We rent out robot welding cells, and we need our own two-axis positioner: a tilt-and-turn table that holds the work in front of the robot, which runs it as two extra axes. We'd build about 200 a year. It has to carry 200 kg with the centre of gravity up to 300 mm off the turning centre and 175 mm above the plate. It tilts 90° each way and turns 360° each way, both at 70°/s, and holds the full load with the power off. I want a point at the plate's rim to come back within 0.2 mm. Our fixtures swing up to 750 mm across and must clear floor and frame at every tilt. They fix with 12 mm T-nuts (DIN 508), or M10 screws, six each on 220, 350 and 450 mm circles. Their air hoses come up through the middle, so leave at least 40 mm clear.

The table also has to return 350 A of welding current, continuously, in a 40 °C shop full of spatter and grinding dust. The robot's cabinet supplies 200 V servo drives and 24 V for brakes; the cabinet isn't part of this job. Without work or cabinet cables, keep the machine inside 1,400 x 750 mm of floor, counting whatever swings out when it tilts. The plate should be no higher than 750 mm when level, and the whole thing under 400 kg. It bolts down with M20 floor anchors.

These units get hard use. They're craned on and off lorries every few weeks and plugged in by people who have never seen one. Someone will eventually drive the tilt into its end at full speed with a full load on, and it has to survive that. After a move our fitter must be able to find both reference positions again on site, and parts that wear must come out without taking the axes apart.

# The design

The load sets the drives, so I start there. 200 kg is 1,962 N. On the turning axis the worst case is the table on edge with the load 300 mm off centre: 1,962 × 0.3 = 589 Nm. The tilt torque depends on where I put the plate.

**Plate above the tilt axis, or on it**

Putting the plate's face on the tilt axis is tempting. The load's arm is then hypot(175, 300) = 347 mm, or 681 Nm. But the turning drive hangs under the plate and needs about 484 mm of depth. Tipped on edge, that sticks out 484 mm to one side, when half the permitted width is 375. A 750 mm fixture would also have to swing between the uprights.

So the plate's face goes 175 mm above the axis. The housings have a radius of 144 mm, so overhanging work passes 31 mm outside them at any tilt. The cost is torque: hypot(350, 300) = 461 mm, or 904 Nm. I estimate 950 Nm with the cradle's own imbalance.

At 90° of tilt a 750 mm fixture reaches 375 mm below the axis. With the axis at 500 mm and a plinth 70 mm high, 55 mm remains. The plate then stands at 675 mm.

A single arm from one upright would be shorter, but one bearing and one column would take everything. With about 190 kg of moving machine at 368 mm and the payload at 668, that is roughly 2,000 Nm of bending. The tilt reducer also has its input gear down the middle, so no cable can pass there. I carry the cradle at both ends: the drive at one, a hollow idler shaft for the cables at the other.

**Two drives**

Cycloidal reducers suit the 0.2 mm and the knocks. For tilt I take a 161:1 unit rated 1,078 Nm, 2,695 at peak, with a 2 kW motor in line. The motor's 9.55 Nm gives 9.55 × 161 × 0.8 = 1,230 Nm, so the reducer is the limit. At 70°/s the motor turns 1,878 rpm of its 2,000. Its 15 Nm brake holds 15 × 161 = 2,415 Nm.

The turning axis needs an open middle, so its motor sits to one side. A pinion on a large toothed ring would do that, but even at 150 mm radius, 0.12 mm of backlash would let the rim move 0.2 mm, the whole allowance. I put the gears before a hollow 36.75:1 reducer instead. The same 0.12 mm acts at 72.5 mm and is divided by 36.75, which leaves 0.01 mm at the rim. Twenty teeth on 116 make 213:1 in all. A 1 kW motor of 4 Nm gives 682 Nm, and its 5 Nm brake holds 1,066. The reducer's main bearing carries the table.

**Rings, bearings and the end of travel**

The tilt reducer's bearing locates the cradle. If the far bearing were fixed too, the two housings would have to be bored exactly in line. I put that 110 x 170 mm bearing in a steel cartridge that can shift 0.5 mm each way on its nine M10 screws until the shaft is home. The bearing also slides 1 mm each way along its seat. Shaft and bearing draw out together from outside.

A 25 mm steel arm on the idler shaft meets a polyurethane wedge 2° past the controller's limit. I estimate that a full-speed run-away ends near 5,400 Nm, which is 5,400 / 0.098 = 55 kN on the lug. Hardened 12 mm dowels carry that from ring to shaft to arm, with at most 60 kN on any one, which shears at 115; two more sit under each stop block.

**Current, hoses and cables through the joints**

The current must not go home through the bearings. The faceplate sits on a steel flange that laminate insulates from the reducer: a disc below, and nine bushes round the screws. Current runs down a brass pipe, 55 mm outside and 50 inside. Its section is 412 mm², so 350 A is 0.85 A/mm². The hoses come up the same pipe. At its foot a brass ring runs on two copper-graphite half rings, in a laminate cup whose floor opens outside the cradle, so dust and heat leave.

The turning motor's power and encoder cables and an 18 mm return cable lie side by side in a 58 mm acetal liner through the idler shaft. They only twist 90° each way. The tilt motor's cables run under the plinth and up the drive column. All sockets for the cabinet's cables sit on one plate on the idler upright, and each axis's are keyed differently, so its plugs won't enter the other's.

**Making 200 a year**

Base and cradle are grey iron sand castings. Both are hollow, with cables inside and walls mostly 8 to 11 mm thick, and 200 a year pays for patterns. A welded base would need many plates and a stress relief before boring. The gear case is cast too. The steel rings, shafts and flanges are turned from C45, the plate is flame-cut and milled, and the two gears are hobbed in 16MnCr5 and case-hardened. The motor cover is 2 mm sheet, laser cut and bent; flat lids are laser cut. Laminate pieces are turned, except the sawn sleeve round the pipe. Motors, reducers, bearings, seals, sockets and brushes are bought. The reducers' mounting sizes and the outline of the swivel eyes need their suppliers' confirmation.

**Putting it together, and getting back in**

The turning drive is built as one unit and lowered into the cradle. The cradle goes between the housings and slides onto the drive ring's pilot; then cartridge, shaft and stop arm follow from the far end. The harness, wired to its plate at the bench, is threaded through plugs first. The belly closes after that with a cover that carries the brush gear, so worn brushes come down with it on the cable's slack. The centre tube's lip seal is pressed into the gear case from below, against a shoulder above it. Put in from above, it would be shut in under the hollow reducer. To change it, the fitter tips the table on edge, opens the belly and takes the brass ring off the pipe. The seal's 65 mm bore then passes over the 60 mm sleeve, and its 80 mm outside clears the motor by 5 mm. For reference, an 8 mm gauge pin goes through reamed holes at each axis.

**Against the brief**

- 200 kg: met. Tilt needs about 950 of 1,078 Nm, turning 589 of 682.
- Travel of 90° and 360° each way: met. Turning has no hard stop, so the hoses rely on the controller. Whether they need a rotary joint, which the model doesn't have, must be settled before release.
- 70°/s: met, but the turning motor runs at 2,487 of its 2,500 rpm, so there is nothing in hand.
- Holding without power: met, by factors of 2.5 and 1.8.
- 0.2 mm at the rim: to be tested; the reducers' lost motion decides it.
- 750 mm fixtures: met, with 55 mm over the plinth and 31 mm over the housings. The eye bolts stand higher than the plate, but as drawn at least 8 mm outside the fixture's circle however they are turned; the supplier's outline has to bear that out before release.
- T-nuts and M10 circles: met, with six 12 mm slots, and six holes on each of 220, 350 and 450 mm. The inner six holes are blind, because they lie over the reducer.
- Hose way: met, 50 mm against 40.
- 350 A at 40 °C: to be tested. I estimate 97 °C at the return cable's conductor, against insulation good for 105.
- Spatter and dust: to be tested. Reducers and gears are sealed and a V-ring wipes the plate, but the centre is open, so this is no washdown machine.
- Cabinet supply: met, 200 V motors and 24 V brakes.
- Floor space: met, 1,226 mm long of 1,400. The belly's corner swings on hypot(291, 140) = 323 mm, so 646 mm wide of 750.
- Plate height: met, 675 mm of 750.
- Mass: met, under 400 kg. I specify 340 kg; adding up the pieces gives 337, and the first one gets weighed.
- M20 anchors: met, four 22 mm holes.
- Craning: met, with the work off and the chains no flatter than 60° from upright. Each eye then takes about 337 / 2 / cos 60° = 337 kg, aslant. A plain M12 eye bolt is rated 340 kg, but only straight up, and a lorry's chains could break it. So I fit two M12 swivel eyes, which turn toward their chains and are rated 500 kg at any angle. What is left over covers the heavier drive end, up to 500 × cos 60° = 250 of the 337 kg.
- Run-away into the stop: to be tested at full load.
- Plugging in and referencing: met, by keyed sockets and the gauge pin.
- Wear parts: met for the brushes, the stop buffers, the V-ring and the centre tube's seal; missed for the idler's lip seal, which needs its shaft drawn out. Before release the buyer must say whether that one may wait for a workshop overhaul. If not, a seal that can be changed with the shaft in place has to be worked out; the model doesn't have one.

design.py (build123d, millimetres) builds the pieces and their assembly, and ends with product, the parts list, where each made piece names the folder of its shop programs. Its other words: bodies: what moves as one, the first standing still; joins: how the copies of a body hold; joints: a tree, each at 0 in the pose drawn; couples: gears, screws, belts and cables; springs: their two ends; cables: drawn only; order: each copy with the way it comes from, and how far; show: about six seconds of the product at work; carries: the load of its use; yearly: how many are made in a year; spec: the ratings, loads, sizes and flows of such a product; drives: what moves each axis; tools: tool points with their payload; unit: two parts of one bought reducer or screw; tolerances: datums, sizes and fits that matter, by piece. Part 1 of 4:

FILE: design.py
"""Two-axis welding positioner for 200 kg: a cast bed with two housings, a tilting cradle and a slotted faceplate."""

import functools
from math import acos, atan2, cos, degrees, hypot, pi, radians, sin, sqrt, tan

from build123d import *


# ---------------------------------------------------------------- axes
AXIS_Z = 500
TABLE_TOP = 175  # above the tilt axis
TABLE_TURN = 9.7
TILT_RANGE, TURN_RANGE, AXIS_SPEED, PAYLOAD = 90, 360, 70, 200
PAYLOAD_ARMS = (350, 300)  # its centre of gravity at the farthest from the tilt axis, and from the turning axis
# Sizes along the tilt axis count outward from the turning axis, and heights in the cradle from the tilt axis.
DRIVE = Plane((0, 0, AXIS_Z), x_dir=(0, 0, 1), z_dir=(0, -1, 0))
IDLER = Plane((0, 0, AXIS_Z), x_dir=(0, 0, 1), z_dir=(0, 1, 0))

# ---------------------------------------------------------------- threads and fits
PITCH = {3: 0.5, 4: 0.7, 5: 0.8, 6: 1, 8: 1.25, 10: 1.5, 12: 1.75, 16: 2}
CORE = {4: 3.3, 5: 4.2, 6: 5, 8: 6.8, 10: 8.5, 12: 10.2, 16: 14}
CLEAR = {4: 4.5, 5: 5.5, 6: 6.6, 8: 9, 10: 11, 12: 13.5}
HEAD = {3: 5.5, 4: 7, 5: 8.5, 6: 10, 8: 13, 10: 16, 12: 18}
SINK = {5: 10, 8: 14, 10: 18}
RUN_OUT = 3  # pitches drilled below a blind thread
PILOT_PLAY, PRESS, DOWEL_PRESS, DOWEL_PLAY, LEAD_IN, EDGE, GRINDING_STOCK = 0.05, 0.02, 0.03, 0.02, 1, 0.5, 0.15
DOWEL_FLOAT, DOWEL_ROOM = 1, 3  # a dowel beside a pilot has so much room each way along its slot, and under its end
PLUG, PLUG_PITCH = 10, 1  # grease plugs
O_CORD, O_GROOVE = 3, (4, 2.4)  # width, depth
SEAL_PRESS = 0.2  # a lip seal's rubber case is so much larger than its seat, and its lip smaller than its shaft
DRAFT, TOOLING_HOLE = 1.5, 8.5  # tooling holes hold a casting while it is machined

# ---------------------------------------------------------------- mastering: a gauge pin through two reamed holes finds each axis's reference position
MASTER_PIN, MASTER_DEPTH = 8, 12
TILT_MASTER = (120, 210)  # radius and angle: through the drive ring into its housing, with the table level
TURN_MASTER, MASTER_LUG, MASTER_LUG_Z = (200, 150), (28, 20, 212), 122  # up through a lug on the drum into the faceplate; lug: width, height, reach

# ---------------------------------------------------------------- base
BED_Y, BED_LENGTH, BED_WIDTH = 38, 948, 550
FOOT_H, PLINTH_H, PLINTH_W = 28, 70, 382
WAIST_W, WAIST_R = 241, 563
RELIEF_LENGTH, RELIEF_H = 510, 5
ANCHOR_D, ANCHOR_GRID = 22, (472, 810)  # for M20 floor anchors, which hold it in use
LEVELLER, LEVELLER_GRID = 16, (504, 884)
BASE_WALL = 9
BED_TOOLING_X, BED_TOOLING_Z = (-95, -65, 65, 95), 15  # through both ends
BED_RIBS, BED_RIB_Z = (-170, 170), 34  # cross ribs under the plinth
HOUSING_D, HOUSING_IN, DRIVE_FACE, IDLER_FACE = 288, 359, 428, 458
DRIVE_EDGE_R, IDLER_EDGE_R = 4, 22
FLANK_FOOT, FLANK_DROP = 100, 90  # the flanks start at this height, and meet the housing so far below the axis
END_WALL = 11
COLUMN_W, COLUMN_TOP_W, COLUMN_H, COLUMN_FRONT, COLUMN_TOP_FRONT = 224, 208, 430, 346, 366
RIB_T, RIB_TOE, RIB_KNEE, RIB_H = 14, 218, (285, 120, 150), 265  # the toe lies in the plinth; knee: place and radius
RIB_EDGE_R, COLUMN_BLEND_R, WALL_BLEND_R = 5, 10, 7
WINDOW, WINDOW_Z, WALL_CLAMP_Z = (160, 150), 195, 282
CABLE_SHAFT_W = 90  # from the idler housing into its column
LIP_LENGTH, LIP_WALL, LIP_Z = 21, 14, 36  # carries the motor cover
EYE, EYE_SHANK, EYE_THREAD, DRIVE_EYE, IDLER_EYE, EYE_TURN = 12, 18, 34, 410, 426, (-36, -44)
RECESS_W, RECESS_FROM, RECESS_TO, RECESS_DEPTH, RECESS_R = 32, 382, 432, 6, (10, 4)
EYE_SEAT_DEPTH, EYE_BOSS = 3, (36, 119)  # boss inside the idler housing: width, least radius

# ---------------------------------------------------------------- motor cover
COVER_T, COVER_END, COVER_GAP, COVER_HEM_Z = 2, 714, 0.5, 31
COVER_EDGE = 0.2  # its cut edges are brushed off by so much
COVER_PLAY, PAD_PLAY, PAD_R, LIP_LEAD_IN, LIP_LEAD_ANGLE = 1.5, 0.3, 40, 2, 30  # the shell clears the lip, and bears on a pad at each screw
COVER_BACK, COVER_BACK_H, COVER_BEND_R = 502, 165, 3  # from here its back slopes at 45 degrees
COVER_SCREW, COVER_HOLE, COVER_SCREW_AT, COVER_SCREW_Z = 5, 6.5, 439, (48, 290)

# ---------------------------------------------------------------- cradle
FLANGE_IN, FLANGE_OUT = 302, 325
DRIVE_FLANGE_D, IDLER_FLANGE_D = 270, 254
DRIVE_FLANGE_PCD, IDLER_FLANGE_PCD, FLANGE_ANGLES = 240, 226, (0, 75, 105, 180, 255, 285)
FLANGE_SCREW, FLANGE_EDGE_R, NECK_LENGTH = 12, 3, 18
RING_PILOT_D, RING_PILOT_H, FLANGE_BORE = 180, 4, 164
FLANGE_WEB, FLANGE_WEB_T, FLANGE_WEB_BORE = 315, 11, 96
WEB_TOOLING_PCD, WEB_TOOLING_ANGLES = 124, (75, 105, 135, 165, 195, 225, 255, 285)
ARM, IDLER_NECK, ARM_ROOT, ARM_ROOT_R, NECK_R = 200, 184, 185, 16, 82
DRUM_D, DRUM_BOTTOM, DRUM_TOP, DRUM_MOUTH = 360, -30, 140, 316
TABLE_SEAL, COLLAR_H, V_RING_PRESS = (325, 338, 8), 4.5, 0.5  # a V-ring on a collar round the mouth: bore, diameter, fitted width
BELLY_D, BELLY_TOP, BELLY_BOTTOM = 280, -125, -287
CRADLE_WALL = 8
DECK_Z, DECK_T, DECK_BORE, DECK_PAD_D = 54, 22, 262, 310
SILL_BORE, SILL_H, SERVICE_PCD, SERVICE_SCREWS = 246, 18, 260, 8
SILL_LUG_D, SILL_LUG_PCD, SILL_LUG_ANGLES = 18, 224, (30, 150, 210, 330)

# ---------------------------------------------------------------- faceplate
PLATE_D, PLATE_T, PLATE_BORE = 500, 28, 100
SLOTS, SLOT_W, SLOT_LIP, SLOT_UNDERCUT = 6, 12, 8, (20, 8)
PLATE_EDGE = 0.3
ENTRY_D, ENTRY_PCD = 28, 250
FIXTURE, FIXTURE_PCDS = 10, (220, 350, 450)
FIXTURE_DEPTH = 18  # the inner six lie over the reducer, and are blind
HUB_SCREW, HUB_SCREWS, HUB_PCD, HUB_ANGLE, HUB_SINK = 10, 8, 133, 37.5, 10.5
PLATE_UNDER = TABLE_TOP - PLATE_T

DRIVE_RING_T, DRIVE_HUB_D, DRIVE_WEB = 24, 186, 15
RING_DOWEL, RING_DOWEL_ANGLE, RING_DOWEL_OUT = (10, 20), 142.5, 8
TILT_RATIO, TILT_OUTPUT, TILT_REDUCER_LENGTH = 161, 368, 92  # cycloidal reducer of the 110E size
TILT_SEAT_D, TILT_FLANGE_D, TILT_FLANGE_T, TILT_REAR_SPIGOT, TILT_CARRIER_D = 208, 244, 20, 10, 182
TILT_CASE_PCD, TILT_OUTPUT_PCD, TILT_SCREWS, TILT_PILOT_D = 226, 140, 12, 80
INPUT_HUB_D, INPUT_STEM_D, INPUT_END = 38, 24, 390
MOTOR_PLATE_T, MOTOR_PLATE_RECESS, TILT_PLUG_PCD = 34, 14, 176
# Servo motors: flange, corner diameter, spigot, screw circle, screw, length, shaft, shaft length, key width, how far the key stands out of the shaft, key's start and length
TILT_MOTOR = dict(size=130, corner=165, spigot=110, pcd=145, screw=8, length=216, shaft=22, reach=55, key=6, key_out=2.5, key_from=11, key_length=25)
TURN_MOTOR = dict(size=80, corner=104, spigot=70, pcd=90, screw=6, length=190, shaft=16, reach=35, key=5, key_out=2, key_from=7, key_length=20)
MOTOR_FLANGE_T, MOTOR_SPIGOT_H, BRAKE_LENGTH, ENCODER_LENGTH = 10, 3, 36, 32
TILT_MOTOR_NM, TURN_MOTOR_NM, MOTOR_OVERLOAD, EFFICIENCY = 9.55, 4, 3, 0.8
TILT_MOTOR_AT = DRIVE_FACE + TILT_FLANGE_T + MOTOR_PLATE_T

IDLER_RING_T, IDLER_RING_WEB, CABLE_BORE = 23, 16, 58
IDLER_CHAMBER_D, IDLER_WEB, IDLER_THROAT_D = 260, 32, 136
CARTRIDGE_D, CARTRIDGE_T, CARTRIDGE_BODY, CARTRIDGE_NOSE, CARTRIDGE_PLAY = 234, 18, 186, 361, 1
CARTRIDGE_PCD, CARTRIDGE_ANGLES, CARTRIDGE_SINK = 208, (-105, -80, -55, -30, 30, 55, 80, 105, 180), 10.5
IDLER_SEAL, IDLER_SEAL_AT = (130, 150, 10), 364
IDLER_BEARING, IDLER_BEARING_AT, BEARING_FLOAT = (110, 170, 28), 376, 1  # 6022; its outer ring slides so far each way in an H7 seat
IDLER_SHAFT_BORE, IDLER_SHAFT_PCD, IDLER_SCREWS, IDLER_SINK = 64, 87, 6, 14
LINER_COLLAR, LINER_PLAY, SPACER_D, SPACER_T = (70, 3), 0.2, 124, 3
STOP_ARM_T, STOP_LUG_R, STOP_LUG_ANGLE, STOP_OVERRUN = 25, 117, 18, 2  # the lug spans that angle to each side
STOP_DOWEL, STOP_DOWEL_OUT, SHAFT_DOWEL_ANGLES = (12, 30), 14, (30, 150, 265)  # uneven, so that shaft and arm go on one way only
STOP_R, STOP_SECTION, BUFFER_ANGLE, BLOCK_ANGLE = 98, (40, 25), 22, 33  # buffer and block are wedges of that section, which span these angles
STOP_SCREW, STOP_SCREW_R, BLOCK_DOWEL_PITCH = 12, 102, 38
BLOCK_POSITION, CARTRIDGE_POSITION = 0.02, 0.03  # the zones in which these dowels' holes lie
LID_T, IDLER_COVER_PCD, IDLER_COVER_SCREWS = 3, 274, 6
GASKET_T, GASKET_SET = 1.5, 1.25  # free, and squeezed; gaskets shed spatter and drips, and the bed is open to the floor
CARTRIDGE_FACE, IDLER_SHAFT_END = (IDLER_BEARING_AT + IDLER_BEARING[2] + gap for gap in (BEARING_FLOAT, SPACER_T))
CARTRIDGE_SEAT = CARTRIDGE_FACE - CARTRIDGE_T

# ---------------------------------------------------------------- connector plate
PANEL, PANEL_T, PANEL_GRID = (200, 190), 6, (180, 170)
CABLE_PITCH, CABLE_DEPTH, LOWER_ROW, CLAMP_ROW, BATTERY_ROW = 40, 31, -48, 60, 55
POWER_CABLE, RETURN_CABLE, ENCODER_CABLE, BRAID, EARTH_LEAD, BATTERY_LEAD = 13, 18, 9, 9, 6, 3
POWER_LANE, ENCODER_LANE, IDLER_BEND_R, IDLER_BEND_RISE = 16, -14, 60, 10  # the cables lie side by side in the liner, and rise in it to bend down clear of its lip
POWER_THREAD, ENCODER_THREAD, RETURN_THREAD, SOCKET_LENGTH, SOCKET_OUTLET = 23, 17, 24, 22, 22
PLUG_LENGTH, PLUG_GRIP, SOCKET_BLOCK = 45, 10, 26
CODINGS = {"Turn": 80, "Tilt": 170}  # the angle of a socket's second key: one axis's plugs don't enter the other's sockets
CLAMP, CLAMP_SCREW_PITCH, CLAMP_GRIP = (130, 16, 44), 116, 19
BATTERY_BOX, BATTERY_SCREW_PITCH, BATTERY_EAR, BATTERY_HOLE, BATTERY_NOZZLE = (60, 36, 22), 74, 2.5, (0, 43), (10, 8)
PLATE_EARTH, BASE_EARTH, EARTH_PALM, EARTH_LUG, EARTH_WASHER = (68, 20), (68, 158), 2.5, (26, 5), (6.4, 14, 1.5)  # lug: length, height of its lead

HUB_D, HUB_T, HUB_BORE, HUB_BOSS, HUB_THREAD = 212, 30, 92, (110, 12), 20
HUB_SPIGOT_H, HUB_LEAD_IN = 14, 1.5  # the spigot centres the faceplate before it meets the dowel
HUB_DOWEL, HUB_DOWEL_ANGLE, HUB_DOWEL_OUT = (8, 20), 60, 8
OUTPUT_PCD, OUTPUT_SCREWS, OUTPUT_SINK = 176, 9, (27.25, 24)
OUTPUT_DOWEL, OUTPUT_DOWEL_ANGLE, OUTPUT_DOWEL_IN = (12, 40), 180, 14  # ceramic, so that it insulates
BUSH_D, BUSH_BORE, BUSH_LENGTH, BUSH_HOLE, BUSH_FLOOR, BUSH_CUP = 15, 12.5, 8.5, 15.25, 2.5, (24.5, 27, 23)  # cup: bore, diameter, height
WASHER, DISC_SPRINGS = (13, 24, 2.5), (12.2, 23, 3)
INSULATOR_D, INSULATOR_T, INSULATOR_COLLAR = 216, 3, 10
TURN_RATIO, TURN_SEAT_D, TURN_FLANGE_D, TURN_FLANGE_T, TURN_SPIGOT_H = 36.75, 214, 256, 28, 22  # hollow cycloidal reducer of the 100C size
TURN_CASE_PCD, TURN_CASE_SCREWS, TURN_CARRIER_D, TURN_HOLLOW, SLEEVE_D, SLEEVE_BORE, SLEEVE_FLANGE = 234, 11, 200, 71, 90, 69, (116, 10)
GEAR_CASE_D, GEAR_CASE_T, GEAR_CASE_PCD, GEAR_CASE_SCREWS, GEAR_FLOOR, GEAR_CASE_BOTTOM = 306, 16, 284, 8, 15, -7
MODULE, WHEEL_TEETH, PINION_TEETH, BACKLASH, WHEEL_FACE, WHEEL_Z = 1.25, 116, 20, 0.06, 18, 18
WHEEL_PCD, WHEEL_SCREWS, WHEEL_SINK, WHEEL_PILOT, WHEEL_SHOULDER_D = 102, 6, 6, (76, 3), 86
WHEEL_BEARING, WHEEL_BEARING_Z, WHEEL_BEARING_SHOULDER, WHEEL_FLOAT = (80, 100, 10), 6, 95, 0.5  # 6816; its outer ring slides in an H7 seat
PINION_FACE, PINION_NECK, PINION_HOLE, KEYWAY_LENGTH, KEYWAY_RELIEF = 20, (21, 12), 40, 24, 6  # the hob runs out in the neck, and the broach in a cross hole
SHAFT_SHOULDER, ADAPTER_T = 4, 30
TUBE_D, TUBE_BORE, TUBE_END, TUBE_FLANGE, TUBE_PILOT_H, TUBE_PCD, TUBE_SINK = 67, 60.3, -12, (100, 8), 15, 86, 5.5
TUBE_SEAL, TUBE_SEAL_Z, TUBE_SHOULDER, TUBE_TRACK, TUBE_LEAD_IN = (65, 80, 8), GEAR_CASE_BOTTOM, (72, 3), 28, (1, 4)  # the shoulder, bore and thickness, lies above the seal
PIPE_D, PIPE_BORE, PIPE_WAY, PIPE_PLAY, PIPE_LEAD_IN, PIPE_SLEEVE_D = 55, 50, 56, 0.2, 1, 60  # the play is for tube as drawn
PIPE_FLANGE_T, PIPE_SOCKET, PIPE_PCD, PIPE_ANGLE, PIPE_SINK = 14, 11, 76, 60, 6
DRAIN_X, CLAMP_Y = 72, 105

# ---------------------------------------------------------------- welding return
COLLECTOR_D, COLLECTOR_T, COLLECTOR_HUB = 116, 12, (88, 24)
SLIT, SLIT_Z, PINCH_SCREW, PINCH_R, PINCH_SEAT, PINCH_POCKET = 2, 14, 6, 36, 12, 12
BRUSH_BORE, BRUSH_T, BRUSH_GAP, BRUSH_LIFT = 64, 22, 5, 7  # a brush rises so far to the heads of its guide screws, and may wear as much
GUIDE, GUIDE_HEAD, GUIDE_THREAD, GUIDE_SEAT, GUIDE_PCD = (6, 40), (10, 4.5), (5, 9.5), 5, 90
SPRING_D, SPRING_WIRE, SPRING_COILS, SPRING_FREE, SPRING_FITTED = 12, 1.2, 10, 42, 20  # 32 N each on a new brush, 22 N on a worn one
BRUSH_PLATE_D, BRUSH_PLATE_T, BRUSH_PLATE_PCD, BRUSH_PLATE_THREAD = 200, 20, 176, 14.5
CUP_D, CUP_BORE, CUP_SINK, CUP_FLOOR, CUP_PLAY, DUST_HOLE, BRAID_WAY = 132, 120, 5, 16, 0.5, 16, (12, 15)  # the braids' way: width, floor
TERMINAL_X, TERMINAL_FOOT, TERMINAL_SCREW_PITCH, TERMINAL_H, STUD, STUD_LENGTH = 84, (70, 26, 6), 56, 22, 10, 24
LUG_PALM, LUG_OFFSET, LUG_H, STUD_WASHER = 4.5, 26, 35, (10.5, 23, 2.5)
BRAID_PALM, BRAID_BARREL, BRAID_Z = 3, (16, 36), 8  # barrel: from, to

# ---------------------------------------------------------------- worked out
HOUSING_R = HOUSING_D / 2
FLANK_TOP = (sqrt(HOUSING_R**2 - FLANK_DROP**2), AXIS_Z - FLANK_DROP)
FLANK_ANGLE = degrees(atan2(PLINTH_W / 2 - FLANK_TOP[0], FLANK_TOP[1] - FLANK_FOOT))
ENDS = ((-1, DRIVE_FACE), (1, IDLER_FACE))
RING_SEAT_DEPTH = RING_PILOT_H + 1
IDLER_SHAFT_AT = FLANGE_OUT + IDLER_RING_T - RING_SEAT_DEPTH
BUFFER_FROM = TILT_RANGE + STOP_OVERRUN + STOP_LUG_ANGLE
COLLAR_SEAT = PLATE_UNDER - TABLE_SEAL[2]
GEAR_CASE_TOP = DECK_Z + GEAR_CASE_T
CARRIER_TOP = PLATE_UNDER - HUB_T - INSULATOR_T
INSULATOR_SEAT_D = HUB_BOSS[0] + 2 * INSULATOR_T
WHEEL_TOP = WHEEL_Z + WHEEL_FACE
MOTOR_Y, MOTOR_Z = -MODULE * (WHEEL_TEETH + PINION_TEETH) / 2, GEAR_CASE_BOTTOM - ADAPTER_T
TUBE_Z = CARRIER_TOP - INSULATOR_COLLAR - INSULATOR_T - TUBE_FLANGE[1]
PIPE_TOP = PLATE_UNDER - HUB_T + PIPE_SOCKET
SERVICE_Z = BELLY_BOTTOM - GASKET_SET
SPRING_Z = SERVICE_Z - CUP_SINK
BRUSH_Z = SPRING_Z + SPRING_FITTED
TRACK_Z = BRUSH_Z + BRUSH_T
PIPE_END = SPRING_Z - CUP_FLOOR


# ================================================================ sketches and features that several pieces share
def polar(r, angle):
    return r * cos(radians(angle)), r * sin(radians(angle))


def circle_of(pcd, count, start=0):
    """The places of a hole circle."""
    return [polar(pcd / 2, start + k * 360 / count) for k in range(count)]


def grid_of(size, centre=(0, 0)):
    """The corners of a rectangle."""
    return [(centre[0] + i * size[0] / 2, centre[1] + j * size[1] / 2) for i, j in ((1, 1), (-1, 1), (-1, -1), (1, -1))]


def both_sides(half):
    """The right half of an outline, and its mirror image."""
    return [*half, *[(-p[0], *p[1:]) for p in reversed(half) if p[0]]]


def outline(corners, plane=Plane.XY):
    """A sketch through corners (x, y), or (x, y, radius) where they are rounded."""
    if sum(a[0] * b[1] - b[0] * a[1] for a, b in zip(corners, [*corners[1:], corners[0]])) < 0:
        corners = corners[::-1]
    with BuildSketch(plane) as sketch:
        Polygon(*[p[:2] for p in corners], align=None)
        for x, y, radius in (p for p in corners if len(p) > 2):
            fillet(sketch.vertices().sort_by_distance((x, y, 0))[0], radius)
    return sketch.sketch


def chamfered(profile):
    """A turned profile of (diameter, z), or (diameter, z, chamfer), as plain (radius, z) corners."""
    corners, points = [Vector(p[0] / 2, p[1]) for p in profile], []
    for k, (p, corner) in enumerate(zip(profile, corners)):
        neighbours = (corners[k - 1], corners[(k + 1) % len(corners)])
        points += [corner + (n - corner).normalized() * p[2] for n in neighbours] if len(p) > 2 else [corner]
    return [(p.X, p.Y) for p in points]


def half_section(profile):
    """The sketch that is revolved about Z for a turned piece."""
    return outline(chamfered(profile), Plane.XZ)


def about(end):
    """The plane for a half section about an end's axis: x is the radius, y runs outward."""
    return Plane(end.origin, x_dir=end.x_dir, z_dir=-end.y_dir)


def axis_of(end):
    return Axis(end.origin, end.z_dir)


def tapped(d, depth):
    """A blind thread at each current place."""
    CounterBoreHole(CORE[d] / 2, d / 2, depth, depth + RUN_OUT * PITCH[d])


def bored(d, depth):
    """A plain hole, from each current place downward."""
    Cylinder(d / 2, depth, align=(Align.CENTER, Align.CENTER, Align.MAX), mode=Mode.SUBTRACT)


def led_in(d, depth=None):
    """A reamed hole with a chamfered mouth, from each current place downward."""
    CounterSinkHole(d / 2, d / 2 + LEAD_IN, depth, counter_sink_angle=90)


def slot_size(d):
    """Length and width of the slot for a dowel."""
    return d + 2 * DOWEL_FLOAT, d + DOWEL_PLAY


def dowel_slot(d, at, plane):
    """The mouth of a short slot that points at the pilot's axis: the pilot centres the piece, and the dowel only clocks it."""
    with BuildSketch(plane) as sketch, Locations(at):
        SlotOverall(*slot_size(d), rotation=degrees(atan2(at[1], at[0])))
    return sketch.sketch


def post(d, height, mode=Mode.ADD):
    """A cylinder that stands on each current place."""
    Cylinder(d / 2, height, align=(Align.CENTER, Align.CENTER, Align.MIN), mode=mode)


def keyhole(inset, bottom, plane):
    """The outline of an upright and of the motor cover: the housing's circle on two spreading flanks."""
    x, slope = PLINTH_W / 2 - inset, radians(FLANK_ANGLE)
    knee = FLANK_FOOT - inset * tan(slope / 2)
    with BuildSketch(plane) as sketch:
        Polygon(*both_sides([(x, bottom), (x, knee), (x - (AXIS_Z - knee) * tan(slope), AXIS_Z)]), align=None)
        with Locations((0, AXIS_Z)):
            Circle(HOUSING_R - inset)
    return sketch.sketch


def cover_section(inset, bottom=0, plane=Plane.XZ):
    """The keyhole outline with its bends, so far inside the motor cover's outer face."""
    with BuildSketch(plane) as sketch:
        add(keyhole(inset, bottom, Plane.XY))
        corners = sketch.vertices().group_by(Axis.Y)
        fillet(corners[1], COVER_BEND_R + COVER_T - inset)
        fillet(sketch.vertices().filter_by_position(Axis.Y, FLANK_TOP[1] - 5, FLANK_TOP[1] + 5), COVER_BEND_R + inset)
    return sketch.sketch


def cover_screw_planes(inset=0):
    """Where the motor cover's screws bear: on top, at the axis, on the flanks and at the hem."""
    low, high = COVER_SCREW_Z
    half = [((0, AXIS_Z + HOUSING_R), 90), ((HOUSING_R, AXIS_Z), 0), ((PLINTH_W / 2, low), 0),
            ((PLINTH_W / 2 - (high - FLANK_FOOT) * tan(radians(FLANK_ANGLE)), high), FLANK_ANGLE)]
    spots = half + [((-x, z), 180 - angle) for (x, z), angle in half[1:]]
    return [Plane((x, -COVER_SCREW_AT, z), x_dir=(0, 1, 0), z_dir=(cos(radians(a)), 0, sin(radians(a)))).offset(-inset) for (x, z), a in spots]


# ================================================================ base
def bed_plan(width, inset=0, y0=BED_Y - BED_LENGTH / 2, y1=BED_Y + BED_LENGTH / 2):
    """A rectangle on the floor, scooped at both sides."""
    with BuildSketch() as sketch:
        with Locations((0, (y0 + y1) / 2)):
            Rectangle(width, y1 - y0)
        with Locations((0, BED_Y)), GridLocations(WAIST_W + 2 * WAIST_R, 0, 2, 1):
            Circle(WAIST_R + inset, mode=Mode.SUBTRACT)
    return sketch.sketch


@functools.cache
def bed():
    """Feet and plinth."""
    lean = tan(radians(DRAFT))
    coved = both_sides([(BED_WIDTH, -1), (BED_WIDTH, FOOT_H), (PLINTH_W / 2 - FOOT_H * lean, FOOT_H, 8), (PLINTH_W / 2 - PLINTH_H * lean, PLINTH_H, 12)])
    with BuildPart() as part:
        extrude(bed_plan(BED_WIDTH), PLINTH_H, taper=DRAFT)
        fillet(part.edges().group_by(Axis.Z)[-1], 7)
        extrude(outline(coved, Plane.XZ), BED_LENGTH, both=True, mode=Mode.INTERSECT)
        rims = part.edges().filter_by_position(Axis.Z, FOOT_H - 0.1, FOOT_H + 0.1)
        fillet([e for e in rims if abs(e.center().X) > BED_WIDTH / 2 - 2], 3)
        with Locations((0, -DRIVE_FACE, FOOT_H)):
            Box(BED_WIDTH, 20, PLINTH_H, align=(Align.CENTER, Align.MAX, Align.MIN), mode=Mode.SUBTRACT)
        with Locations((0, BED_Y, 0)):
            Box(BED_WIDTH, RELIEF_LENGTH, 2 * RELIEF_H, mode=Mode.SUBTRACT)
    return part.part


@functools.cache
def upright(way, face):
    """A column with two rounded gussets and a spreading end wall, blended into each other and into the plinth."""
    low, gap, wall = PLINTH_H - BASE_WALL, COLUMN_W / 2 - RIB_T, face - END_WALL
    front = COLUMN_FRONT + (COLUMN_TOP_FRONT - COLUMN_FRONT) * (RIB_H - low) / (COLUMN_H - low)
    side_view = lambda *corners: outline([(way * p[0], *p[1:]) for p in corners], Plane.YZ)
    ridges = lambda edges, top: [e for e in edges if low + 1 < e.center().Z < top and abs(e.center().Y) < COLUMN_TOP_FRONT and abs(e.center().X) > gap / 2]
    with BuildPart() as part:
        extrude(outline(both_sides([(COLUMN_W / 2, low), (COLUMN_TOP_W / 2, COLUMN_H)]), Plane.XZ), face, both=True)
        extrude(side_view((RIB_TOE, low), RIB_KNEE, (front, RIB_H), (COLUMN_TOP_FRONT, COLUMN_H), (face, COLUMN_H), (face, low)), COLUMN_W, both=True, mode=Mode.INTERSECT)
        fillet(ridges(part.edges(), COLUMN_H), RIB_EDGE_R)
        with BuildPart(mode=Mode.SUBTRACT):
            extrude(outline(both_sides([(gap - 4, low), (gap, COLUMN_H)]), Plane.XZ), face, both=True)
            extrude(side_view((0, low), (COLUMN_FRONT, low), (COLUMN_TOP_FRONT, COLUMN_H), (0, COLUMN_H)), COLUMN_W, both=True, mode=Mode.INTERSECT)
        fillet([e for e in ridges(part.edges(), RIB_KNEE[1]) if abs(e.center().X) < gap], RIB_EDGE_R)
        add(bed())
        fillet([e for e in part.edges(Select.NEW) if e.center().Z > PLINTH_H - 1 and abs(e.center().Y) < wall], COLUMN_BLEND_R)
        extrude(side_view((face, FOOT_H), (face, COLUMN_H), (wall + 3, COLUMN_H), (wall - 4, FOOT_H)), PLINTH_W / 2 + 3 * WALL_BLEND_R, both=True)
        fillet([e for e in part.edges(Select.NEW) if e.center().Z < COLUMN_H - 1 and abs(e.center().Y) < wall + 3], WALL_BLEND_R)
        extrude(keyhole(0, FOOT_H, Plane.XZ), -way * face, mode=Mode.INTERSECT)
    return part.part


def lip_outline(plane):
    """The outside of the lip that carries the motor cover, with a crowned pad under each screw."""
    with BuildSketch(plane) as sketch:
        add(cover_section(COVER_T + COVER_PLAY, LIP_Z, Plane.XY))
        for seat in cover_screw_planes(COVER_T + PAD_PLAY):
            with BuildSketch(Plane((seat.origin.X, seat.origin.Z), x_dir=(seat.z_dir.X, seat.z_dir.Z, 0), z_dir=(0, 0, 1)), mode=Mode.PRIVATE) as pad:
                Circle(PAD_R, align=(Align.MAX, Align.CENTER))
                Rectangle(LIP_WALL, 0.6 * PAD_R, mode=Mode.INTERSECT)
            add(pad.sketch)
    return sketch.sketch


@functools.cache
def cover_lip():
    """The lip, with a lead-in round its end."""
    inset, slope, end = COVER_T + PAD_PLAY, tan(radians(LIP_LEAD_ANGLE)), Plane.XZ.offset(DRIVE_FACE + LIP_LENGTH)
    run = (LIP_LEAD_IN + PAD_PLAY) / slope
    with BuildPart() as bevel:
        extrude(keyhole(0, 0, end), -run)
        loft([cover_section(COVER_T, 0, end.offset(-run)), cover_section(inset + LIP_LEAD_IN, 0, end)], ruled=True, mode=Mode.SUBTRACT)
    with BuildPart() as part:
        with BuildSketch(Plane.XZ.offset(DRIVE_FACE)):
            add(lip_outline(Plane.XY))
            add(keyhole(inset + LIP_WALL, 0, Plane.XY), mode=Mode.SUBTRACT)
        extrude(amount=LIP_LENGTH)
        add(bevel.part, mode=Mode.SUBTRACT)
    return part.part


@functools.cache
def base_body():
    """The outside of the base casting."""
    with BuildPart() as part:
        add(bed())
        for (way, face), end, edge in zip(ENDS, (DRIVE, IDLER), (DRIVE_EDGE_R, IDLER_EDGE_R)):
            add(upright(way, face))
            revolve(outline([(0, HOUSING_IN), (HOUSING_R, HOUSING_IN, edge), (HOUSING_R, face), (0, face)], about(end)), axis_of(end))
        add(cover_lip())
    return part.part


@functools.cache
def bed_room():
    """The hollow under the plinth and up both columns."""
    with BuildPart() as part:
        extrude(bed_plan(PLINTH_W - 2 * BASE_WALL - 6, BASE_WALL + 2, END_WALL - DRIVE_FACE, BED_Y + BED_LENGTH / 2 - BASE_WALL - 3), PLINTH_H - BASE_WALL)
        fillet(part.edges().filter_by(Axis.Z), 12)
        fillet(part.edges().group_by(Axis.Z)[-1], 6)
        with Locations(*[(0, y, BED_RIB_Z) for y in BED_RIBS]):
            Box(PLINTH_W, BASE_WALL, PLINTH_H, align=(Align.CENTER, Align.CENTER, Align.MIN), mode=Mode.SUBTRACT)
        for way, face in ENDS:
            levels = ((PLINTH_H - 2 * BASE_WALL, COLUMN_W, COLUMN_FRONT), (COLUMN_H, COLUMN_TOP_W, COLUMN_TOP_FRONT))
            for z, width, front in levels:
                with BuildSketch(Plane.XY.offset(z)):
                    with Locations((0, way * (front + BASE_WALL + face - END_WALL - 2) / 2)):
                        RectangleRounded(width - 2 * BASE_WALL, face - END_WALL - 2 - front - BASE_WALL, 8)
            loft()
        with Locations((0, 0, AXIS_Z)):
            Cylinder(HOUSING_R - 1, 2 * IDLER_FACE, rotation=(90, 0, 0), mode=Mode.SUBTRACT)
    return part.part


@functools.cache
def idler_room():
    """The chamber of the idler housing, and its shaft down to the column."""
    floor, r = HOUSING_IN + IDLER_WEB, IDLER_CHAMBER_D / 2
    with BuildPart() as part:
        revolve(outline([(0, floor), (r, floor, 8), (r, IDLER_FACE), (0, IDLER_FACE)], about(IDLER)), axis_of(IDLER))
        with BuildSketch(IDLER.offset(HOUSING_IN)):
            with Locations((EYE_BOSS[1] + 20, 0)):
                RectangleRounded(40, EYE_BOSS[0], 8)
        extrude(amount=IDLER_EYE + EYE_BOSS[0] / 2 - HOUSING_IN, mode=Mode.SUBTRACT)
        with BuildSketch(Plane.XY.offset(AXIS_Z - HOUSING_R - 10)):
            with Locations((0, (CARTRIDGE_FACE + IDLER_FACE - END_WALL - 4) / 2)):
                RectangleRounded(CABLE_SHAFT_W, IDLER_FACE - END_WALL - 4 - CARTRIDGE_FACE - 2, 8)
        extrude(amount=45)
    return part.part


def window(way, face):
    """The opening in an end wall, drawn on its outer face."""
    with BuildSketch(Plane((0, way * face, WINDOW_Z), x_dir=(1, 0, 0), z_dir=(0, -way, 0))) as sketch:
        RectangleRounded(*WINDOW, 15)
    return sketch.sketch


def recesses():
    near = both_sides([(RECESS_W / 2, -RECESS_TO, RECESS_R[1]), (RECESS_W / 2, -RECESS_FROM, RECESS_R[0])])
    far = [(*p, RECESS_R[1]) for p in grid_of((RECESS_W, RECESS_W), (0, IDLER_EYE))]
    return outline(near, Plane.XY.offset(DRIVE_EYE_Z)), outline(far, Plane.XY.offset(IDLER_EYE_Z))


BED_HOLES = [(x, BED_TOOLING_Z) for x in BED_TOOLING_X]
BED_RIM = BED_LENGTH / 2 - (BED_TOOLING_Z - TOOLING_HOLE / 2 - 2 * EDGE) * tan(radians(DRAFT))  # the drafted end just below the holes, so their countersinks run out all round
BED_END_PLANES = [Plane((0, BED_Y, 0), x_dir=(-way, 0, 0), z_dir=(0, way, 0)).offset(BED_RIM) for way in (-1, 1)]
TILT_CASE_HOLES = circle_of(TILT_CASE_PCD, TILT_SCREWS, 15)
TILT_MASTER_AT = polar(*TILT_MASTER)
CARTRIDGE_HOLES = [polar(CARTRIDGE_PCD / 2, a) for a in CARTRIDGE_ANGLES]
CARTRIDGE_ROOM, CARTRIDGE_WAY = CARTRIDGE_D + 2 * CARTRIDGE_PLAY, CARTRIDGE_BODY + 2 * CARTRIDGE_PLAY
IDLER_COVER_HOLES = circle_of(IDLER_COVER_PCD, IDLER_COVER_SCREWS, 30)
PANEL_PLANE = Plane((0, IDLER_FACE, WINDOW_Z), x_dir=(-1, 0, 0), z_dir=(0, 1, 0))
DRIVE_EYE_Z, IDLER_EYE_Z = AXIS_Z + HOUSING_R - RECESS_DEPTH, AXIS_Z + HOUSING_R - EYE_SEAT_DEPTH
WALL_CLAMP_PLANE = Plane((0, -DRIVE_FACE, WALL_CLAMP_Z), x_dir=(-1, 0, 0), z_dir=(0, -1, 0))
CLAMP_HOLES = [(x * CLAMP_SCREW_PITCH / 2, 0) for x in (-1, 1)]
BASE_THREAD = {5: 10, 10: 20}  # depths


def make_base():
    with BuildPart() as part:
        add(base_body())
        add([bed_room(), idler_room()], mode=Mode.SUBTRACT)
        for way, face in ENDS:
            extrude(window(way, face), END_WALL + 8, mode=Mode.SUBTRACT)
        with Locations(Plane.XY.offset(FOOT_H + 1)):
            with Locations(*grid_of(ANCHOR_GRID, (0, BED_Y))):
                bored(ANCHOR_D, FOOT_H + 1)
            with Locations(*grid_of(LEVELLER_GRID, (0, BED_Y))):
                bored(LEVELLER, FOOT_H + 1)
        with Locations(*BED_END_PLANES), Locations(*BED_HOLES):
            CounterSinkHole(TOOLING_HOLE / 2, TOOLING_HOLE / 2 + EDGE, 3 * END_WALL, counter_sink_angle=90)
        r = TILT_SEAT_D / 2
        revolve(outline([(0, HOUSING_IN - 1), (r, HOUSING_IN - 1), (r, DRIVE_FACE - LEAD_IN), (r + LEAD_IN, DRIVE_FACE), (0, DRIVE_FACE)], about(DRIVE)), axis_of(DRIVE), mode=Mode.SUBTRACT)
        with Locations(DRIVE.offset(DRIVE_FACE)), Locations(*TILT_CASE_HOLES):
            tapped(10, BASE_THREAD[10])
        with Locations(DRIVE.offset(HOUSING_IN)), Locations(TILT_MASTER_AT):
            post(MASTER_PIN, MASTER_DEPTH, Mode.SUBTRACT)
        with Locations(IDLER.offset(CARTRIDGE_SEAT)):
            post(CARTRIDGE_ROOM, CARTRIDGE_T, Mode.SUBTRACT)
            bored(CARTRIDGE_WAY, IDLER_WEB)
            with Locations(*CARTRIDGE_HOLES):
                bored(10, IDLER_WEB)
        with Locations(IDLER.offset(IDLER_FACE)), Locations(*IDLER_COVER_HOLES):
            tapped(5, BASE_THREAD[5])
        with Locations(PANEL_PLANE), Locations(*grid_of(PANEL_GRID)):
            bored(5, END_WALL + 3)
        with Locations(PANEL_PLANE), Locations(BASE_EARTH):
            bored(6, END_WALL + 3)
        with Locations(WALL_CLAMP_PLANE), Locations(*CLAMP_HOLES):
            bored(5, END_WALL + 3)
        for floor in recesses():
            extrude(floor, RECESS_DEPTH + 1, mode=Mode.SUBTRACT)
        with Locations((0, -DRIVE_EYE, DRIVE_EYE_Z), (0, IDLER_EYE, IDLER_EYE_Z)):
            bored(EYE, EYE_THREAD + 1)
        with Locations(*cover_screw_planes()):
            bored(COVER_SCREW, COVER_T + LIP_WALL + 1)
    return part.part


# ================================================================ cradle
CRADLE_ENDS = (  # plane, flange, screw circle, neck
    (Plane((0, 0, 0), x_dir=(0, 0, 1), z_dir=(0, -1, 0)), DRIVE_FLANGE_D, DRIVE_FLANGE_PCD, ARM),
    (Plane((0, 0, 0), x_dir=(0, 0, 1), z_dir=(0, 1, 0)), IDLER_FLANGE_D, IDLER_FLANGE_PCD, IDLER_NECK),
)


def flange_holes(pcd):
    return [polar(pcd / 2, a) for a in FLANGE_ANGLES]


def hub_d(pcd):
    """A flange's back is faced down to this diameter, just inside its screw heads."""
    return pcd - HEAD[FLANGE_SCREW] - 2


def arm_sections(wall):
    """Both arms, from flange to flange: square at the drum, nearly round at the necks."""
    rows = ((-FLANGE_IN - 2, ARM, NECK_R), (-ARM_ROOT, ARM, ARM_ROOT_R), (ARM_ROOT, ARM, ARM_ROOT_R), (FLANGE_IN + 2, IDLER_NECK, NECK_R - 4))
    sections = []
    for y, size, radius in rows:
        half = size / 2 - wall
        eave = half * (1 - tan(radians(DRAFT)))
        sections.append(outline(both_sides([(0, -half), (half, -eave, radius - wall), (half, eave, radius - wall), (0, half)]), Plane.XZ.offset(-y)))
    return sections


@functools.cache
def cradle_body():
    """The outside of the cradle casting: belly, drum, arms, flanges and the mastering lug."""
    drum = [(0, BELLY_BOTTOM), (BELLY_D / 2, BELLY_BOTTOM), (BELLY_D / 2, BELLY_TOP, 60), (DRUM_D / 2, DRUM_BOTTOM, 60),
            (DRUM_D / 2, DRUM_TOP - 2, 18), (0, DRUM_TOP + 4)]
    with BuildPart() as part:
        loft(arm_sections(0), ruled=True)
        revolve(outline(drum, Plane.XZ), Axis.Z)
        fillet(part.edges(Select.NEW), 6)
        for end, d, pcd, neck in CRADLE_ENDS:
            flange = [(0, FLANGE_IN - NECK_LENGTH), (neck / 2 - 6, FLANGE_IN - NECK_LENGTH), (hub_d(pcd) / 2, FLANGE_IN - 5), (hub_d(pcd) / 2, FLANGE_IN),
                      (d / 2, FLANGE_IN, FLANGE_EDGE_R), (d / 2, FLANGE_OUT), (0, FLANGE_OUT)]
            revolve(outline(flange, about(end)), axis_of(end))
        with BuildSketch(Plane.YZ.offset(-MASTER_LUG[2])), Locations((0, MASTER_LUG_Z)):
            RectangleRounded(*MASTER_LUG[:2], 4)
        extrude(amount=MASTER_LUG[2] - DRUM_MOUTH / 2, taper=-DRAFT)
    return part.part


@functools.cache
def cradle_room():
    """Its inside: the arms open into the belly under the deck, and the top chamber is closed to them."""
    w, under = CRADLE_WALL, DECK_Z - DECK_T
    drum = [(0, BELLY_BOTTOM - 1), (SILL_BORE / 2, BELLY_BOTTOM - 1), (SILL_BORE / 2, BELLY_BOTTOM + SILL_H), (BELLY_D / 2 - w, BELLY_BOTTOM + SILL_H + 12, 10),
            (BELLY_D / 2 - w, BELLY_TOP + 2, 60 + w), (DRUM_D / 2 - w, DRUM_BOTTOM + 2, 60 - w), (DRUM_D / 2 - w, under, 10), (DECK_BORE / 2, under), (DECK_BORE / 2, DECK_Z),
            (DECK_PAD_D / 2, DECK_Z), (DECK_PAD_D / 2, DECK_Z - 2), (DRUM_D / 2 - w, DECK_Z - 2, 8), (DRUM_D / 2 - w, DRUM_TOP - 2 - w, 10), (DRUM_MOUTH / 2, DRUM_TOP - 2 - w), (DRUM_MOUTH / 2, DRUM_TOP + 5), (0, DRUM_TOP + 5)]
    with BuildPart() as part:
        loft(arm_sections(w), ruled=True)
        with Locations((0, 0, under)):
            post(DRUM_D, ARM, Mode.SUBTRACT)
        Box(DRUM_D, 2 * FLANGE_IN - 8, DRUM_D, mode=Mode.INTERSECT)
        revolve(outline(drum, Plane.XZ), Axis.Z)
        for end, *_ in CRADLE_ENDS:
            inner, r, web = FLANGE_WEB - FLANGE_WEB_T, FLANGE_BORE / 2, FLANGE_WEB_BORE / 2
            revolve(outline([(0, FLANGE_IN - 6), (r, FLANGE_IN - 6), (r, inner, 4), (web, inner), (web, FLANGE_WEB), (r, FLANGE_WEB, 4), (r, FLANGE_OUT + 1), (0, FLANGE_OUT + 1)], about(end)), axis_of(end))
        with BuildSketch(Plane.XY.offset(BELLY_BOTTOM)), Locations(*[Rot(0, 0, a) * Pos(SILL_LUG_PCD / 2 + 6, 0) for a in SILL_LUG_ANGLES]):
            SlotCenterToCenter(12, SILL_LUG_D)
        extrude(amount=SILL_H, mode=Mode.SUBTRACT)
    return part.part


GEAR_CASE_HOLES = circle_of(GEAR_CASE_PCD, GEAR_CASE_SCREWS, 22.5)
SERVICE_HOLES = circle_of(SERVICE_PCD, SERVICE_SCREWS, 22.5)
WEB_TOOLING_HOLES = [polar(WEB_TOOLING_PCD / 2, a) for a in WEB_TOOLING_ANGLES]
SILL_TOOLING_HOLES = [polar(SILL_LUG_PCD / 2, a) for a in SILL_LUG_ANGLES]
DRIVE_DOWEL_AT, IDLER_DOWEL_AT = (polar(pcd / 2, RING_DOWEL_ANGLE) for pcd in (DRIVE_FLANGE_PCD, IDLER_FLANGE_PCD))
MASTER_LUG_AT = (-TURN_MASTER[0], 0)


def make_cradle():
    with BuildPart() as part:
        add(cradle_body())
        bore, d, _ = TABLE_SEAL
        revolve(half_section([(0, COLLAR_SEAT - CRADLE_WALL), (d, COLLAR_SEAT - CRADLE_WALL), (d, COLLAR_SEAT), (bore, COLLAR_SEAT), (bore, COLLAR_SEAT + COLLAR_H, EDGE), (0, COLLAR_SEAT + COLLAR_H)]), Axis.Z)
        add(cradle_room(), mode=Mode.SUBTRACT)
        for (end, d, pcd, neck), dowel in zip(CRADLE_ENDS, (DRIVE_DOWEL_AT, IDLER_DOWEL_AT)):
            r = RING_PILOT_D / 2
            seat = [(0, FLANGE_OUT - RING_SEAT_DEPTH), (r, FLANGE_OUT - RING_SEAT_DEPTH), (r, FLANGE_OUT - EDGE), (r + EDGE, FLANGE_OUT), (0, FLANGE_OUT)]
            revolve(outline(seat, about(end)), axis_of(end), mode=Mode.SUBTRACT)
            with Locations(end.offset(FLANGE_OUT)), Locations(*flange_holes(pcd)):
                bored(CLEAR[FLANGE_SCREW], FLANGE_OUT - FLANGE_IN)
            extrude(dowel_slot(RING_DOWEL[0], dowel, end.offset(FLANGE_OUT)), -RING_DOWEL_OUT - DOWEL_ROOM, mode=Mode.SUBTRACT)
            chamfer(part.edges(Select.LAST).group_by(axis_of(end))[-1], EDGE)
            with Locations(end.offset(FLANGE_WEB)), Locations(*WEB_TOOLING_HOLES):
                bored(TOOLING_HOLE, FLANGE_WEB_T)
        with Locations((0, 0, BELLY_BOTTOM)), Locations(*SILL_TOOLING_HOLES):
            post(TOOLING_HOLE, SILL_H, Mode.SUBTRACT)
        with Locations(CRADLE_ENDS[0][0].offset(FLANGE_OUT)), Locations(TILT_MASTER_AT):
            bored(CLEAR[MASTER_PIN], FLANGE_OUT - FLANGE_IN)
        with Locations((*MASTER_LUG_AT, DRUM_TOP)):
            bored(MASTER_PIN, 2 * MASTER_LUG[1])
        with Locations((0, 0, DECK_Z)):
            Cone(DECK_BORE / 2, DECK_BORE / 2 + LEAD_IN, LEAD_IN, align=(Align.CENTER, Align.CENTER, Align.MAX), mode=Mode.SUBTRACT)
            with Locations(*GEAR_CASE_HOLES):
                bored(10, DECK_T)
        with Locations(*[Location((*p, BELLY_BOTTOM), (180, 0, 0)) for p in SERVICE_HOLES]):
            tapped(5, BASE_THREAD[5])
    return part.part


# ================================================================ faceplate
HUB_HOLES = circle_of(HUB_PCD, HUB_SCREWS, HUB_ANGLE)
HUB_DOWEL_AT = polar(HUB_PCD / 2, HUB_DOWEL_ANGLE)
INNER_HOLES, MIDDLE_HOLES, OUTER_HOLES = (circle_of(pcd, SLOTS, 180 / SLOTS) for pcd in FIXTURE_PCDS)
TURN_MASTER_AT = polar(*TURN_MASTER)
PLATE_PROFILE = [(PLATE_BORE, 0, LEAD_IN), (PLATE_D, 0, LEAD_IN), (PLATE_D, -PLATE_T, LEAD_IN), (PLATE_BORE, -PLATE_T, LEAD_IN)]

def make_faceplate():
    with BuildPart() as part:
        revolve(half_section(PLATE_PROFILE), Axis.Z)
        length, corner = (PLATE_D - ENTRY_PCD) / 2 + 1, (Align.MIN, Align.CENTER, Align.MAX)
        with PolarLocations(ENTRY_PCD / 2, SLOTS):  # T-slots for DIN 508 nuts, size 12
            bored(ENTRY_D, SLOT_LIP + SLOT_UNDERCUT[1])
            Box(length, SLOT_W, SLOT_LIP, align=corner, mode=Mode.SUBTRACT)
            with Locations((0, 0, -SLOT_LIP)):
                Box(length, *SLOT_UNDERCUT, align=corner, mode=Mode.SUBTRACT)
        steps = part.edges().filter_by(GeomType.CIRCLE).filter_by_position(Axis.Z, -SLOT_LIP - SLOT_UNDERCUT[1] - EDGE, -SLOT_LIP + EDGE)
        chamfer(steps.group_by(SortBy.RADIUS)[-1], PLATE_EDGE)  # where the slots' floors and lips run out at the rim
        with Locations(*INNER_HOLES):
            tapped(FIXTURE, FIXTURE_DEPTH)
        with Locations(*MIDDLE_HOLES, *OUTER_HOLES):
            Hole(FIXTURE / 2)
        with Locations(*HUB_HOLES):
            CounterBoreHole(CLEAR[HUB_SCREW] / 2, SINK[HUB_SCREW] / 2, HUB_SINK)
        with Locations(Location((*TURN_MASTER_AT, -PLATE_T), (180, 0, 0))):
            led_in(MASTER_PIN, MASTER_DEPTH)
        extrude(dowel_slot(HUB_DOWEL[0], HUB_DOWEL_AT, Plane.XY.offset(-PLATE_T)), HUB_DOWEL_OUT + DOWEL_ROOM, mode=Mode.SUBTRACT)
        chamfer(part.edges(Select.LAST).group_by(Axis.Z)[0], LEAD_IN)
    return part.part


# ================================================================ motor cover
SLOPE_TOP = COVER_BACK_H + COVER_END - COVER_BACK


def cover_side_view(inset):
    """The motor cover seen from the side, to its outer (0) or its inner (COVER_T) face at the back."""
    shift = inset * tan(radians(22.5))
    return [(-DRIVE_FACE - COVER_GAP, COVER_HEM_Z), (-DRIVE_FACE - COVER_GAP, AXIS_Z + HOUSING_D), (-COVER_END + inset, AXIS_Z + HOUSING_D),
            (-COVER_END + inset, SLOPE_TOP + shift, COVER_BEND_R + COVER_T - inset), (-COVER_BACK + inset, COVER_BACK_H + shift, COVER_BEND_R + inset), (-COVER_BACK + inset, COVER_HEM_Z)]


def cut_edges(sheet):
    """The edges along which the faces of a bent sheet meet its cut rim."""
    normals = lambda edge: [face.normal_at(edge @ 0.5) for face in sheet.faces() if any(edge.is_same(e) for e in face.edges())]
    return [edge for edge in sheet.edges() if edge.length > 2 * COVER_T and Vector.dot(*normals(edge)) < 0.5]


def make_cover_shell():
    with BuildPart() as part:
        extrude(cover_section(0), COVER_END)
        extrude(cover_section(COVER_T), COVER_END, mode=Mode.SUBTRACT)
        extrude(outline(cover_side_view(COVER_T), Plane.YZ), PLINTH_W, both=True, mode=Mode.INTERSECT)
        chamfer(cut_edges(part.part), COVER_EDGE)
        with Locations(*cover_screw_planes(-1)):
            bored(COVER_HOLE, COVER_T + 2)
    return part.part


def make_cover_back():
    with BuildPart() as part:
        extrude(outline(cover_side_view(0), Plane.YZ), PLINTH_W, both=True)
        extrude(outline(cover_side_view(COVER_T), Plane.YZ), PLINTH_W, both=True, mode=Mode.SUBTRACT)
        extrude(cover_section(0), COVER_END, mode=Mode.INTERSECT)
        chamfer(cut_edges(part.part), COVER_EDGE)
    return part.part


# ================================================================ tilt drive
TILT_OUTPUT_HOLES = circle_of(TILT_OUTPUT_PCD, TILT_SCREWS, 15)
TILT_MOTOR_HOLES = circle_of(TILT_MOTOR["pcd"], 4, 45)
TILT_PLUG_HOLES = circle_of(TILT_PLUG_PCD, 2)
TILT_MOTOR_O_RING, MOTOR_PLATE_THREAD = 117, 12
DRIVE_HUB_END = TILT_OUTPUT - FLANGE_OUT
RING_PILOT = [(FLANGE_BORE, -RING_PILOT_H, EDGE), (RING_PILOT_D - 2 * PILOT_PLAY, -RING_PILOT_H, LEAD_IN), (RING_PILOT_D - 2 * PILOT_PLAY, 0)]
DRIVE_RING_PROFILE = [
    *RING_PILOT, (DRIVE_FLANGE_D, 0, EDGE), (DRIVE_FLANGE_D, DRIVE_RING_T, EDGE), (DRIVE_HUB_D, DRIVE_RING_T), (DRIVE_HUB_D, DRIVE_HUB_END, LEAD_IN),
    (TILT_PILOT_D - PILOT_PLAY, DRIVE_HUB_END), (TILT_PILOT_D - PILOT_PLAY, DRIVE_HUB_END + RING_PILOT_H, LEAD_IN), (0, DRIVE_HUB_END + RING_PILOT_H),
    (0, DRIVE_HUB_END - DRIVE_WEB), (FLANGE_BORE, DRIVE_HUB_END - DRIVE_WEB)]
MOTOR_PLATE_PROFILE = [
    (TILT_SEAT_D, 0, LEAD_IN), (TILT_FLANGE_D, 0, EDGE), (TILT_FLANGE_D, MOTOR_PLATE_T, LEAD_IN), (TILT_MOTOR["spigot"], MOTOR_PLATE_T, EDGE),
    (TILT_MOTOR["spigot"], MOTOR_PLATE_RECESS, EDGE), (TILT_SEAT_D, MOTOR_PLATE_RECESS)]


def o_ring_groove(bore, plane, cord=O_CORD, width=O_GROOVE[0]):
    """A groove in a face, for an O-ring of that bore."""
    with BuildSketch(plane) as sketch:
        Circle((bore + cord + width) / 2)
        Circle((bore + cord - width) / 2, mode=Mode.SUBTRACT)
    return sketch.sketch


def make_drive_ring():
    """The black ring between the tilt reducer and the cradle; its web closes the reducer's grease."""
    with BuildPart() as part:
        revolve(half_section(DRIVE_RING_PROFILE), Axis.Z)
        with Locations(*flange_holes(DRIVE_FLANGE_PCD)):
            Hole(FLANGE_SCREW / 2)
        with Locations(*TILT_OUTPUT_HOLES):
            Hole(CLEAR[12] / 2)
        with Locations(DRIVE_DOWEL_AT):
            Hole((RING_DOWEL[0] - DOWEL_PRESS) / 2)
        with Locations(TILT_MASTER_AT):
            Hole(MASTER_PIN / 2)
    return part.part


def make_motor_plate():
    with BuildPart() as part:
        revolve(half_section(MOTOR_PLATE_PROFILE), Axis.Z)
        extrude(o_ring_groove(TILT_MOTOR_O_RING, Plane.XY.offset(MOTOR_PLATE_T)), -O_GROOVE[1], mode=Mode.SUBTRACT)
        with Locations(*TILT_CASE_HOLES):
            Hole(CLEAR[10] / 2)
        with Locations(*TILT_PLUG_HOLES):
            Hole(PLUG / 2)
        with Locations((0, 0, MOTOR_PLATE_T)), Locations(*TILT_MOTOR_HOLES):
            tapped(TILT_MOTOR["screw"], MOTOR_PLATE_THREAD)
    return part.part


# The tilt reducer's parts stand on its output face.
TILT_FLANGE_Z, OUTPUT_THREAD, TILT_FACE_O_RING = DRIVE_FACE - TILT_OUTPUT, 23, 96
TILT_O_RING, TILT_O_RING_Z = TILT_SEAT_D - 5, TILT_FLANGE_Z + TILT_FLANGE_T + 5
INPUT_TOP = TILT_MOTOR_AT - SHAFT_SHOULDER - TILT_OUTPUT
INPUT_FLOOR = TILT_MOTOR_AT - TILT_MOTOR["reach"] - TILT_OUTPUT - 1


def make_tilt_reducer_case():
    flange, rear, seat = TILT_FLANGE_Z, TILT_FLANGE_Z + TILT_FLANGE_T, TILT_SEAT_D - PILOT_PLAY
    bore, groove = TILT_CARRIER_D + PILOT_PLAY, (TILT_O_RING_Z - O_GROOVE[0] / 2, TILT_O_RING_Z + O_GROOVE[0] / 2)
    with BuildPart() as part:
        revolve(half_section([(bore, 6), (seat, 6, LEAD_IN), (seat, flange), (TILT_FLANGE_D, flange), (TILT_FLANGE_D, rear), (seat, rear), (seat, groove[0]),
                              (TILT_O_RING, groove[0]), (TILT_O_RING, groove[1]), (seat, groove[1]), (seat, rear + TILT_REAR_SPIGOT, LEAD_IN),
                              (bore, rear + TILT_REAR_SPIGOT), (bore, 74), (bore - 18, 74), (bore - 18, 30), (bore, 30)]), Axis.Z)
        with Locations(*TILT_CASE_HOLES):
            Hole(CLEAR[10] / 2)
    return part.part


def make_tilt_reducer_output():
    d, recess = TILT_CARRIER_D, RING_PILOT_H + 1
    with BuildPart() as part:
        revolve(half_section([(TILT_PILOT_D, 0, EDGE), (d, 0, EDGE), (d, 29.95), (d - 18, 29.95), (d - 18, 74.05), (d, 74.05), (d, TILT_REDUCER_LENGTH), (INPUT_HUB_D + 2, TILT_REDUCER_LENGTH),
                              (INPUT_HUB_D + 2, 40), (INPUT_STEM_D + 0.1, 40), (INPUT_STEM_D + 0.1, recess), (TILT_PILOT_D, recess)]), Axis.Z)
        extrude(o_ring_groove(TILT_FACE_O_RING, Plane.XY), O_GROOVE[1], mode=Mode.SUBTRACT)
        with Locations(*TILT_OUTPUT_HOLES):
            post(12, OUTPUT_THREAD, Mode.SUBTRACT)
    return part.part


def make_tilt_input_gear():
    """Comes with the reducer, bored and keyed for the motor."""
    m, end = TILT_MOTOR, INPUT_END - TILT_OUTPUT
    with BuildPart() as part:
        revolve(half_section([(CLEAR[6], end), (INPUT_STEM_D, end, EDGE), (INPUT_STEM_D, INPUT_FLOOR - 10), (INPUT_HUB_D, INPUT_FLOOR - 10, 3), (INPUT_HUB_D, INPUT_TOP, EDGE),
                              (m["shaft"] + PRESS, INPUT_TOP, EDGE), (m["shaft"] + PRESS, INPUT_FLOOR), (CLEAR[6], INPUT_FLOOR)]), Axis.Z)
        with Locations((0, 0, INPUT_TOP)):
            Box(m["shaft"] / 2 + m["key_out"] + 0.3, m["key"], m["reach"] - 8, align=(Align.MIN, Align.CENTER, Align.MAX), mode=Mode.SUBTRACT)
    return part.part


# ================================================================ idler end
IDLER_SHAFT_HOLES = circle_of(IDLER_SHAFT_PCD, IDLER_SCREWS)
SHAFT_DOWELS = [polar(IDLER_SHAFT_PCD / 2, a) for a in SHAFT_DOWEL_ANGLES]
DOWEL_TIGHT, DOWEL_FREE = STOP_DOWEL[0] - DOWEL_PRESS, STOP_DOWEL[0] + DOWEL_PLAY
SHAFT_FLANGE_T, SHAFT_LENGTH = IDLER_BEARING_AT - IDLER_SHAFT_AT, IDLER_SHAFT_END - IDLER_SHAFT_AT
IDLER_RING_FLOOR, SEAL_TRACK_D, LINER_LENGTH = IDLER_RING_T - RING_SEAT_DEPTH, IDLER_SEAL[0] - PILOT_PLAY, SHAFT_LENGTH + STOP_ARM_T + 1
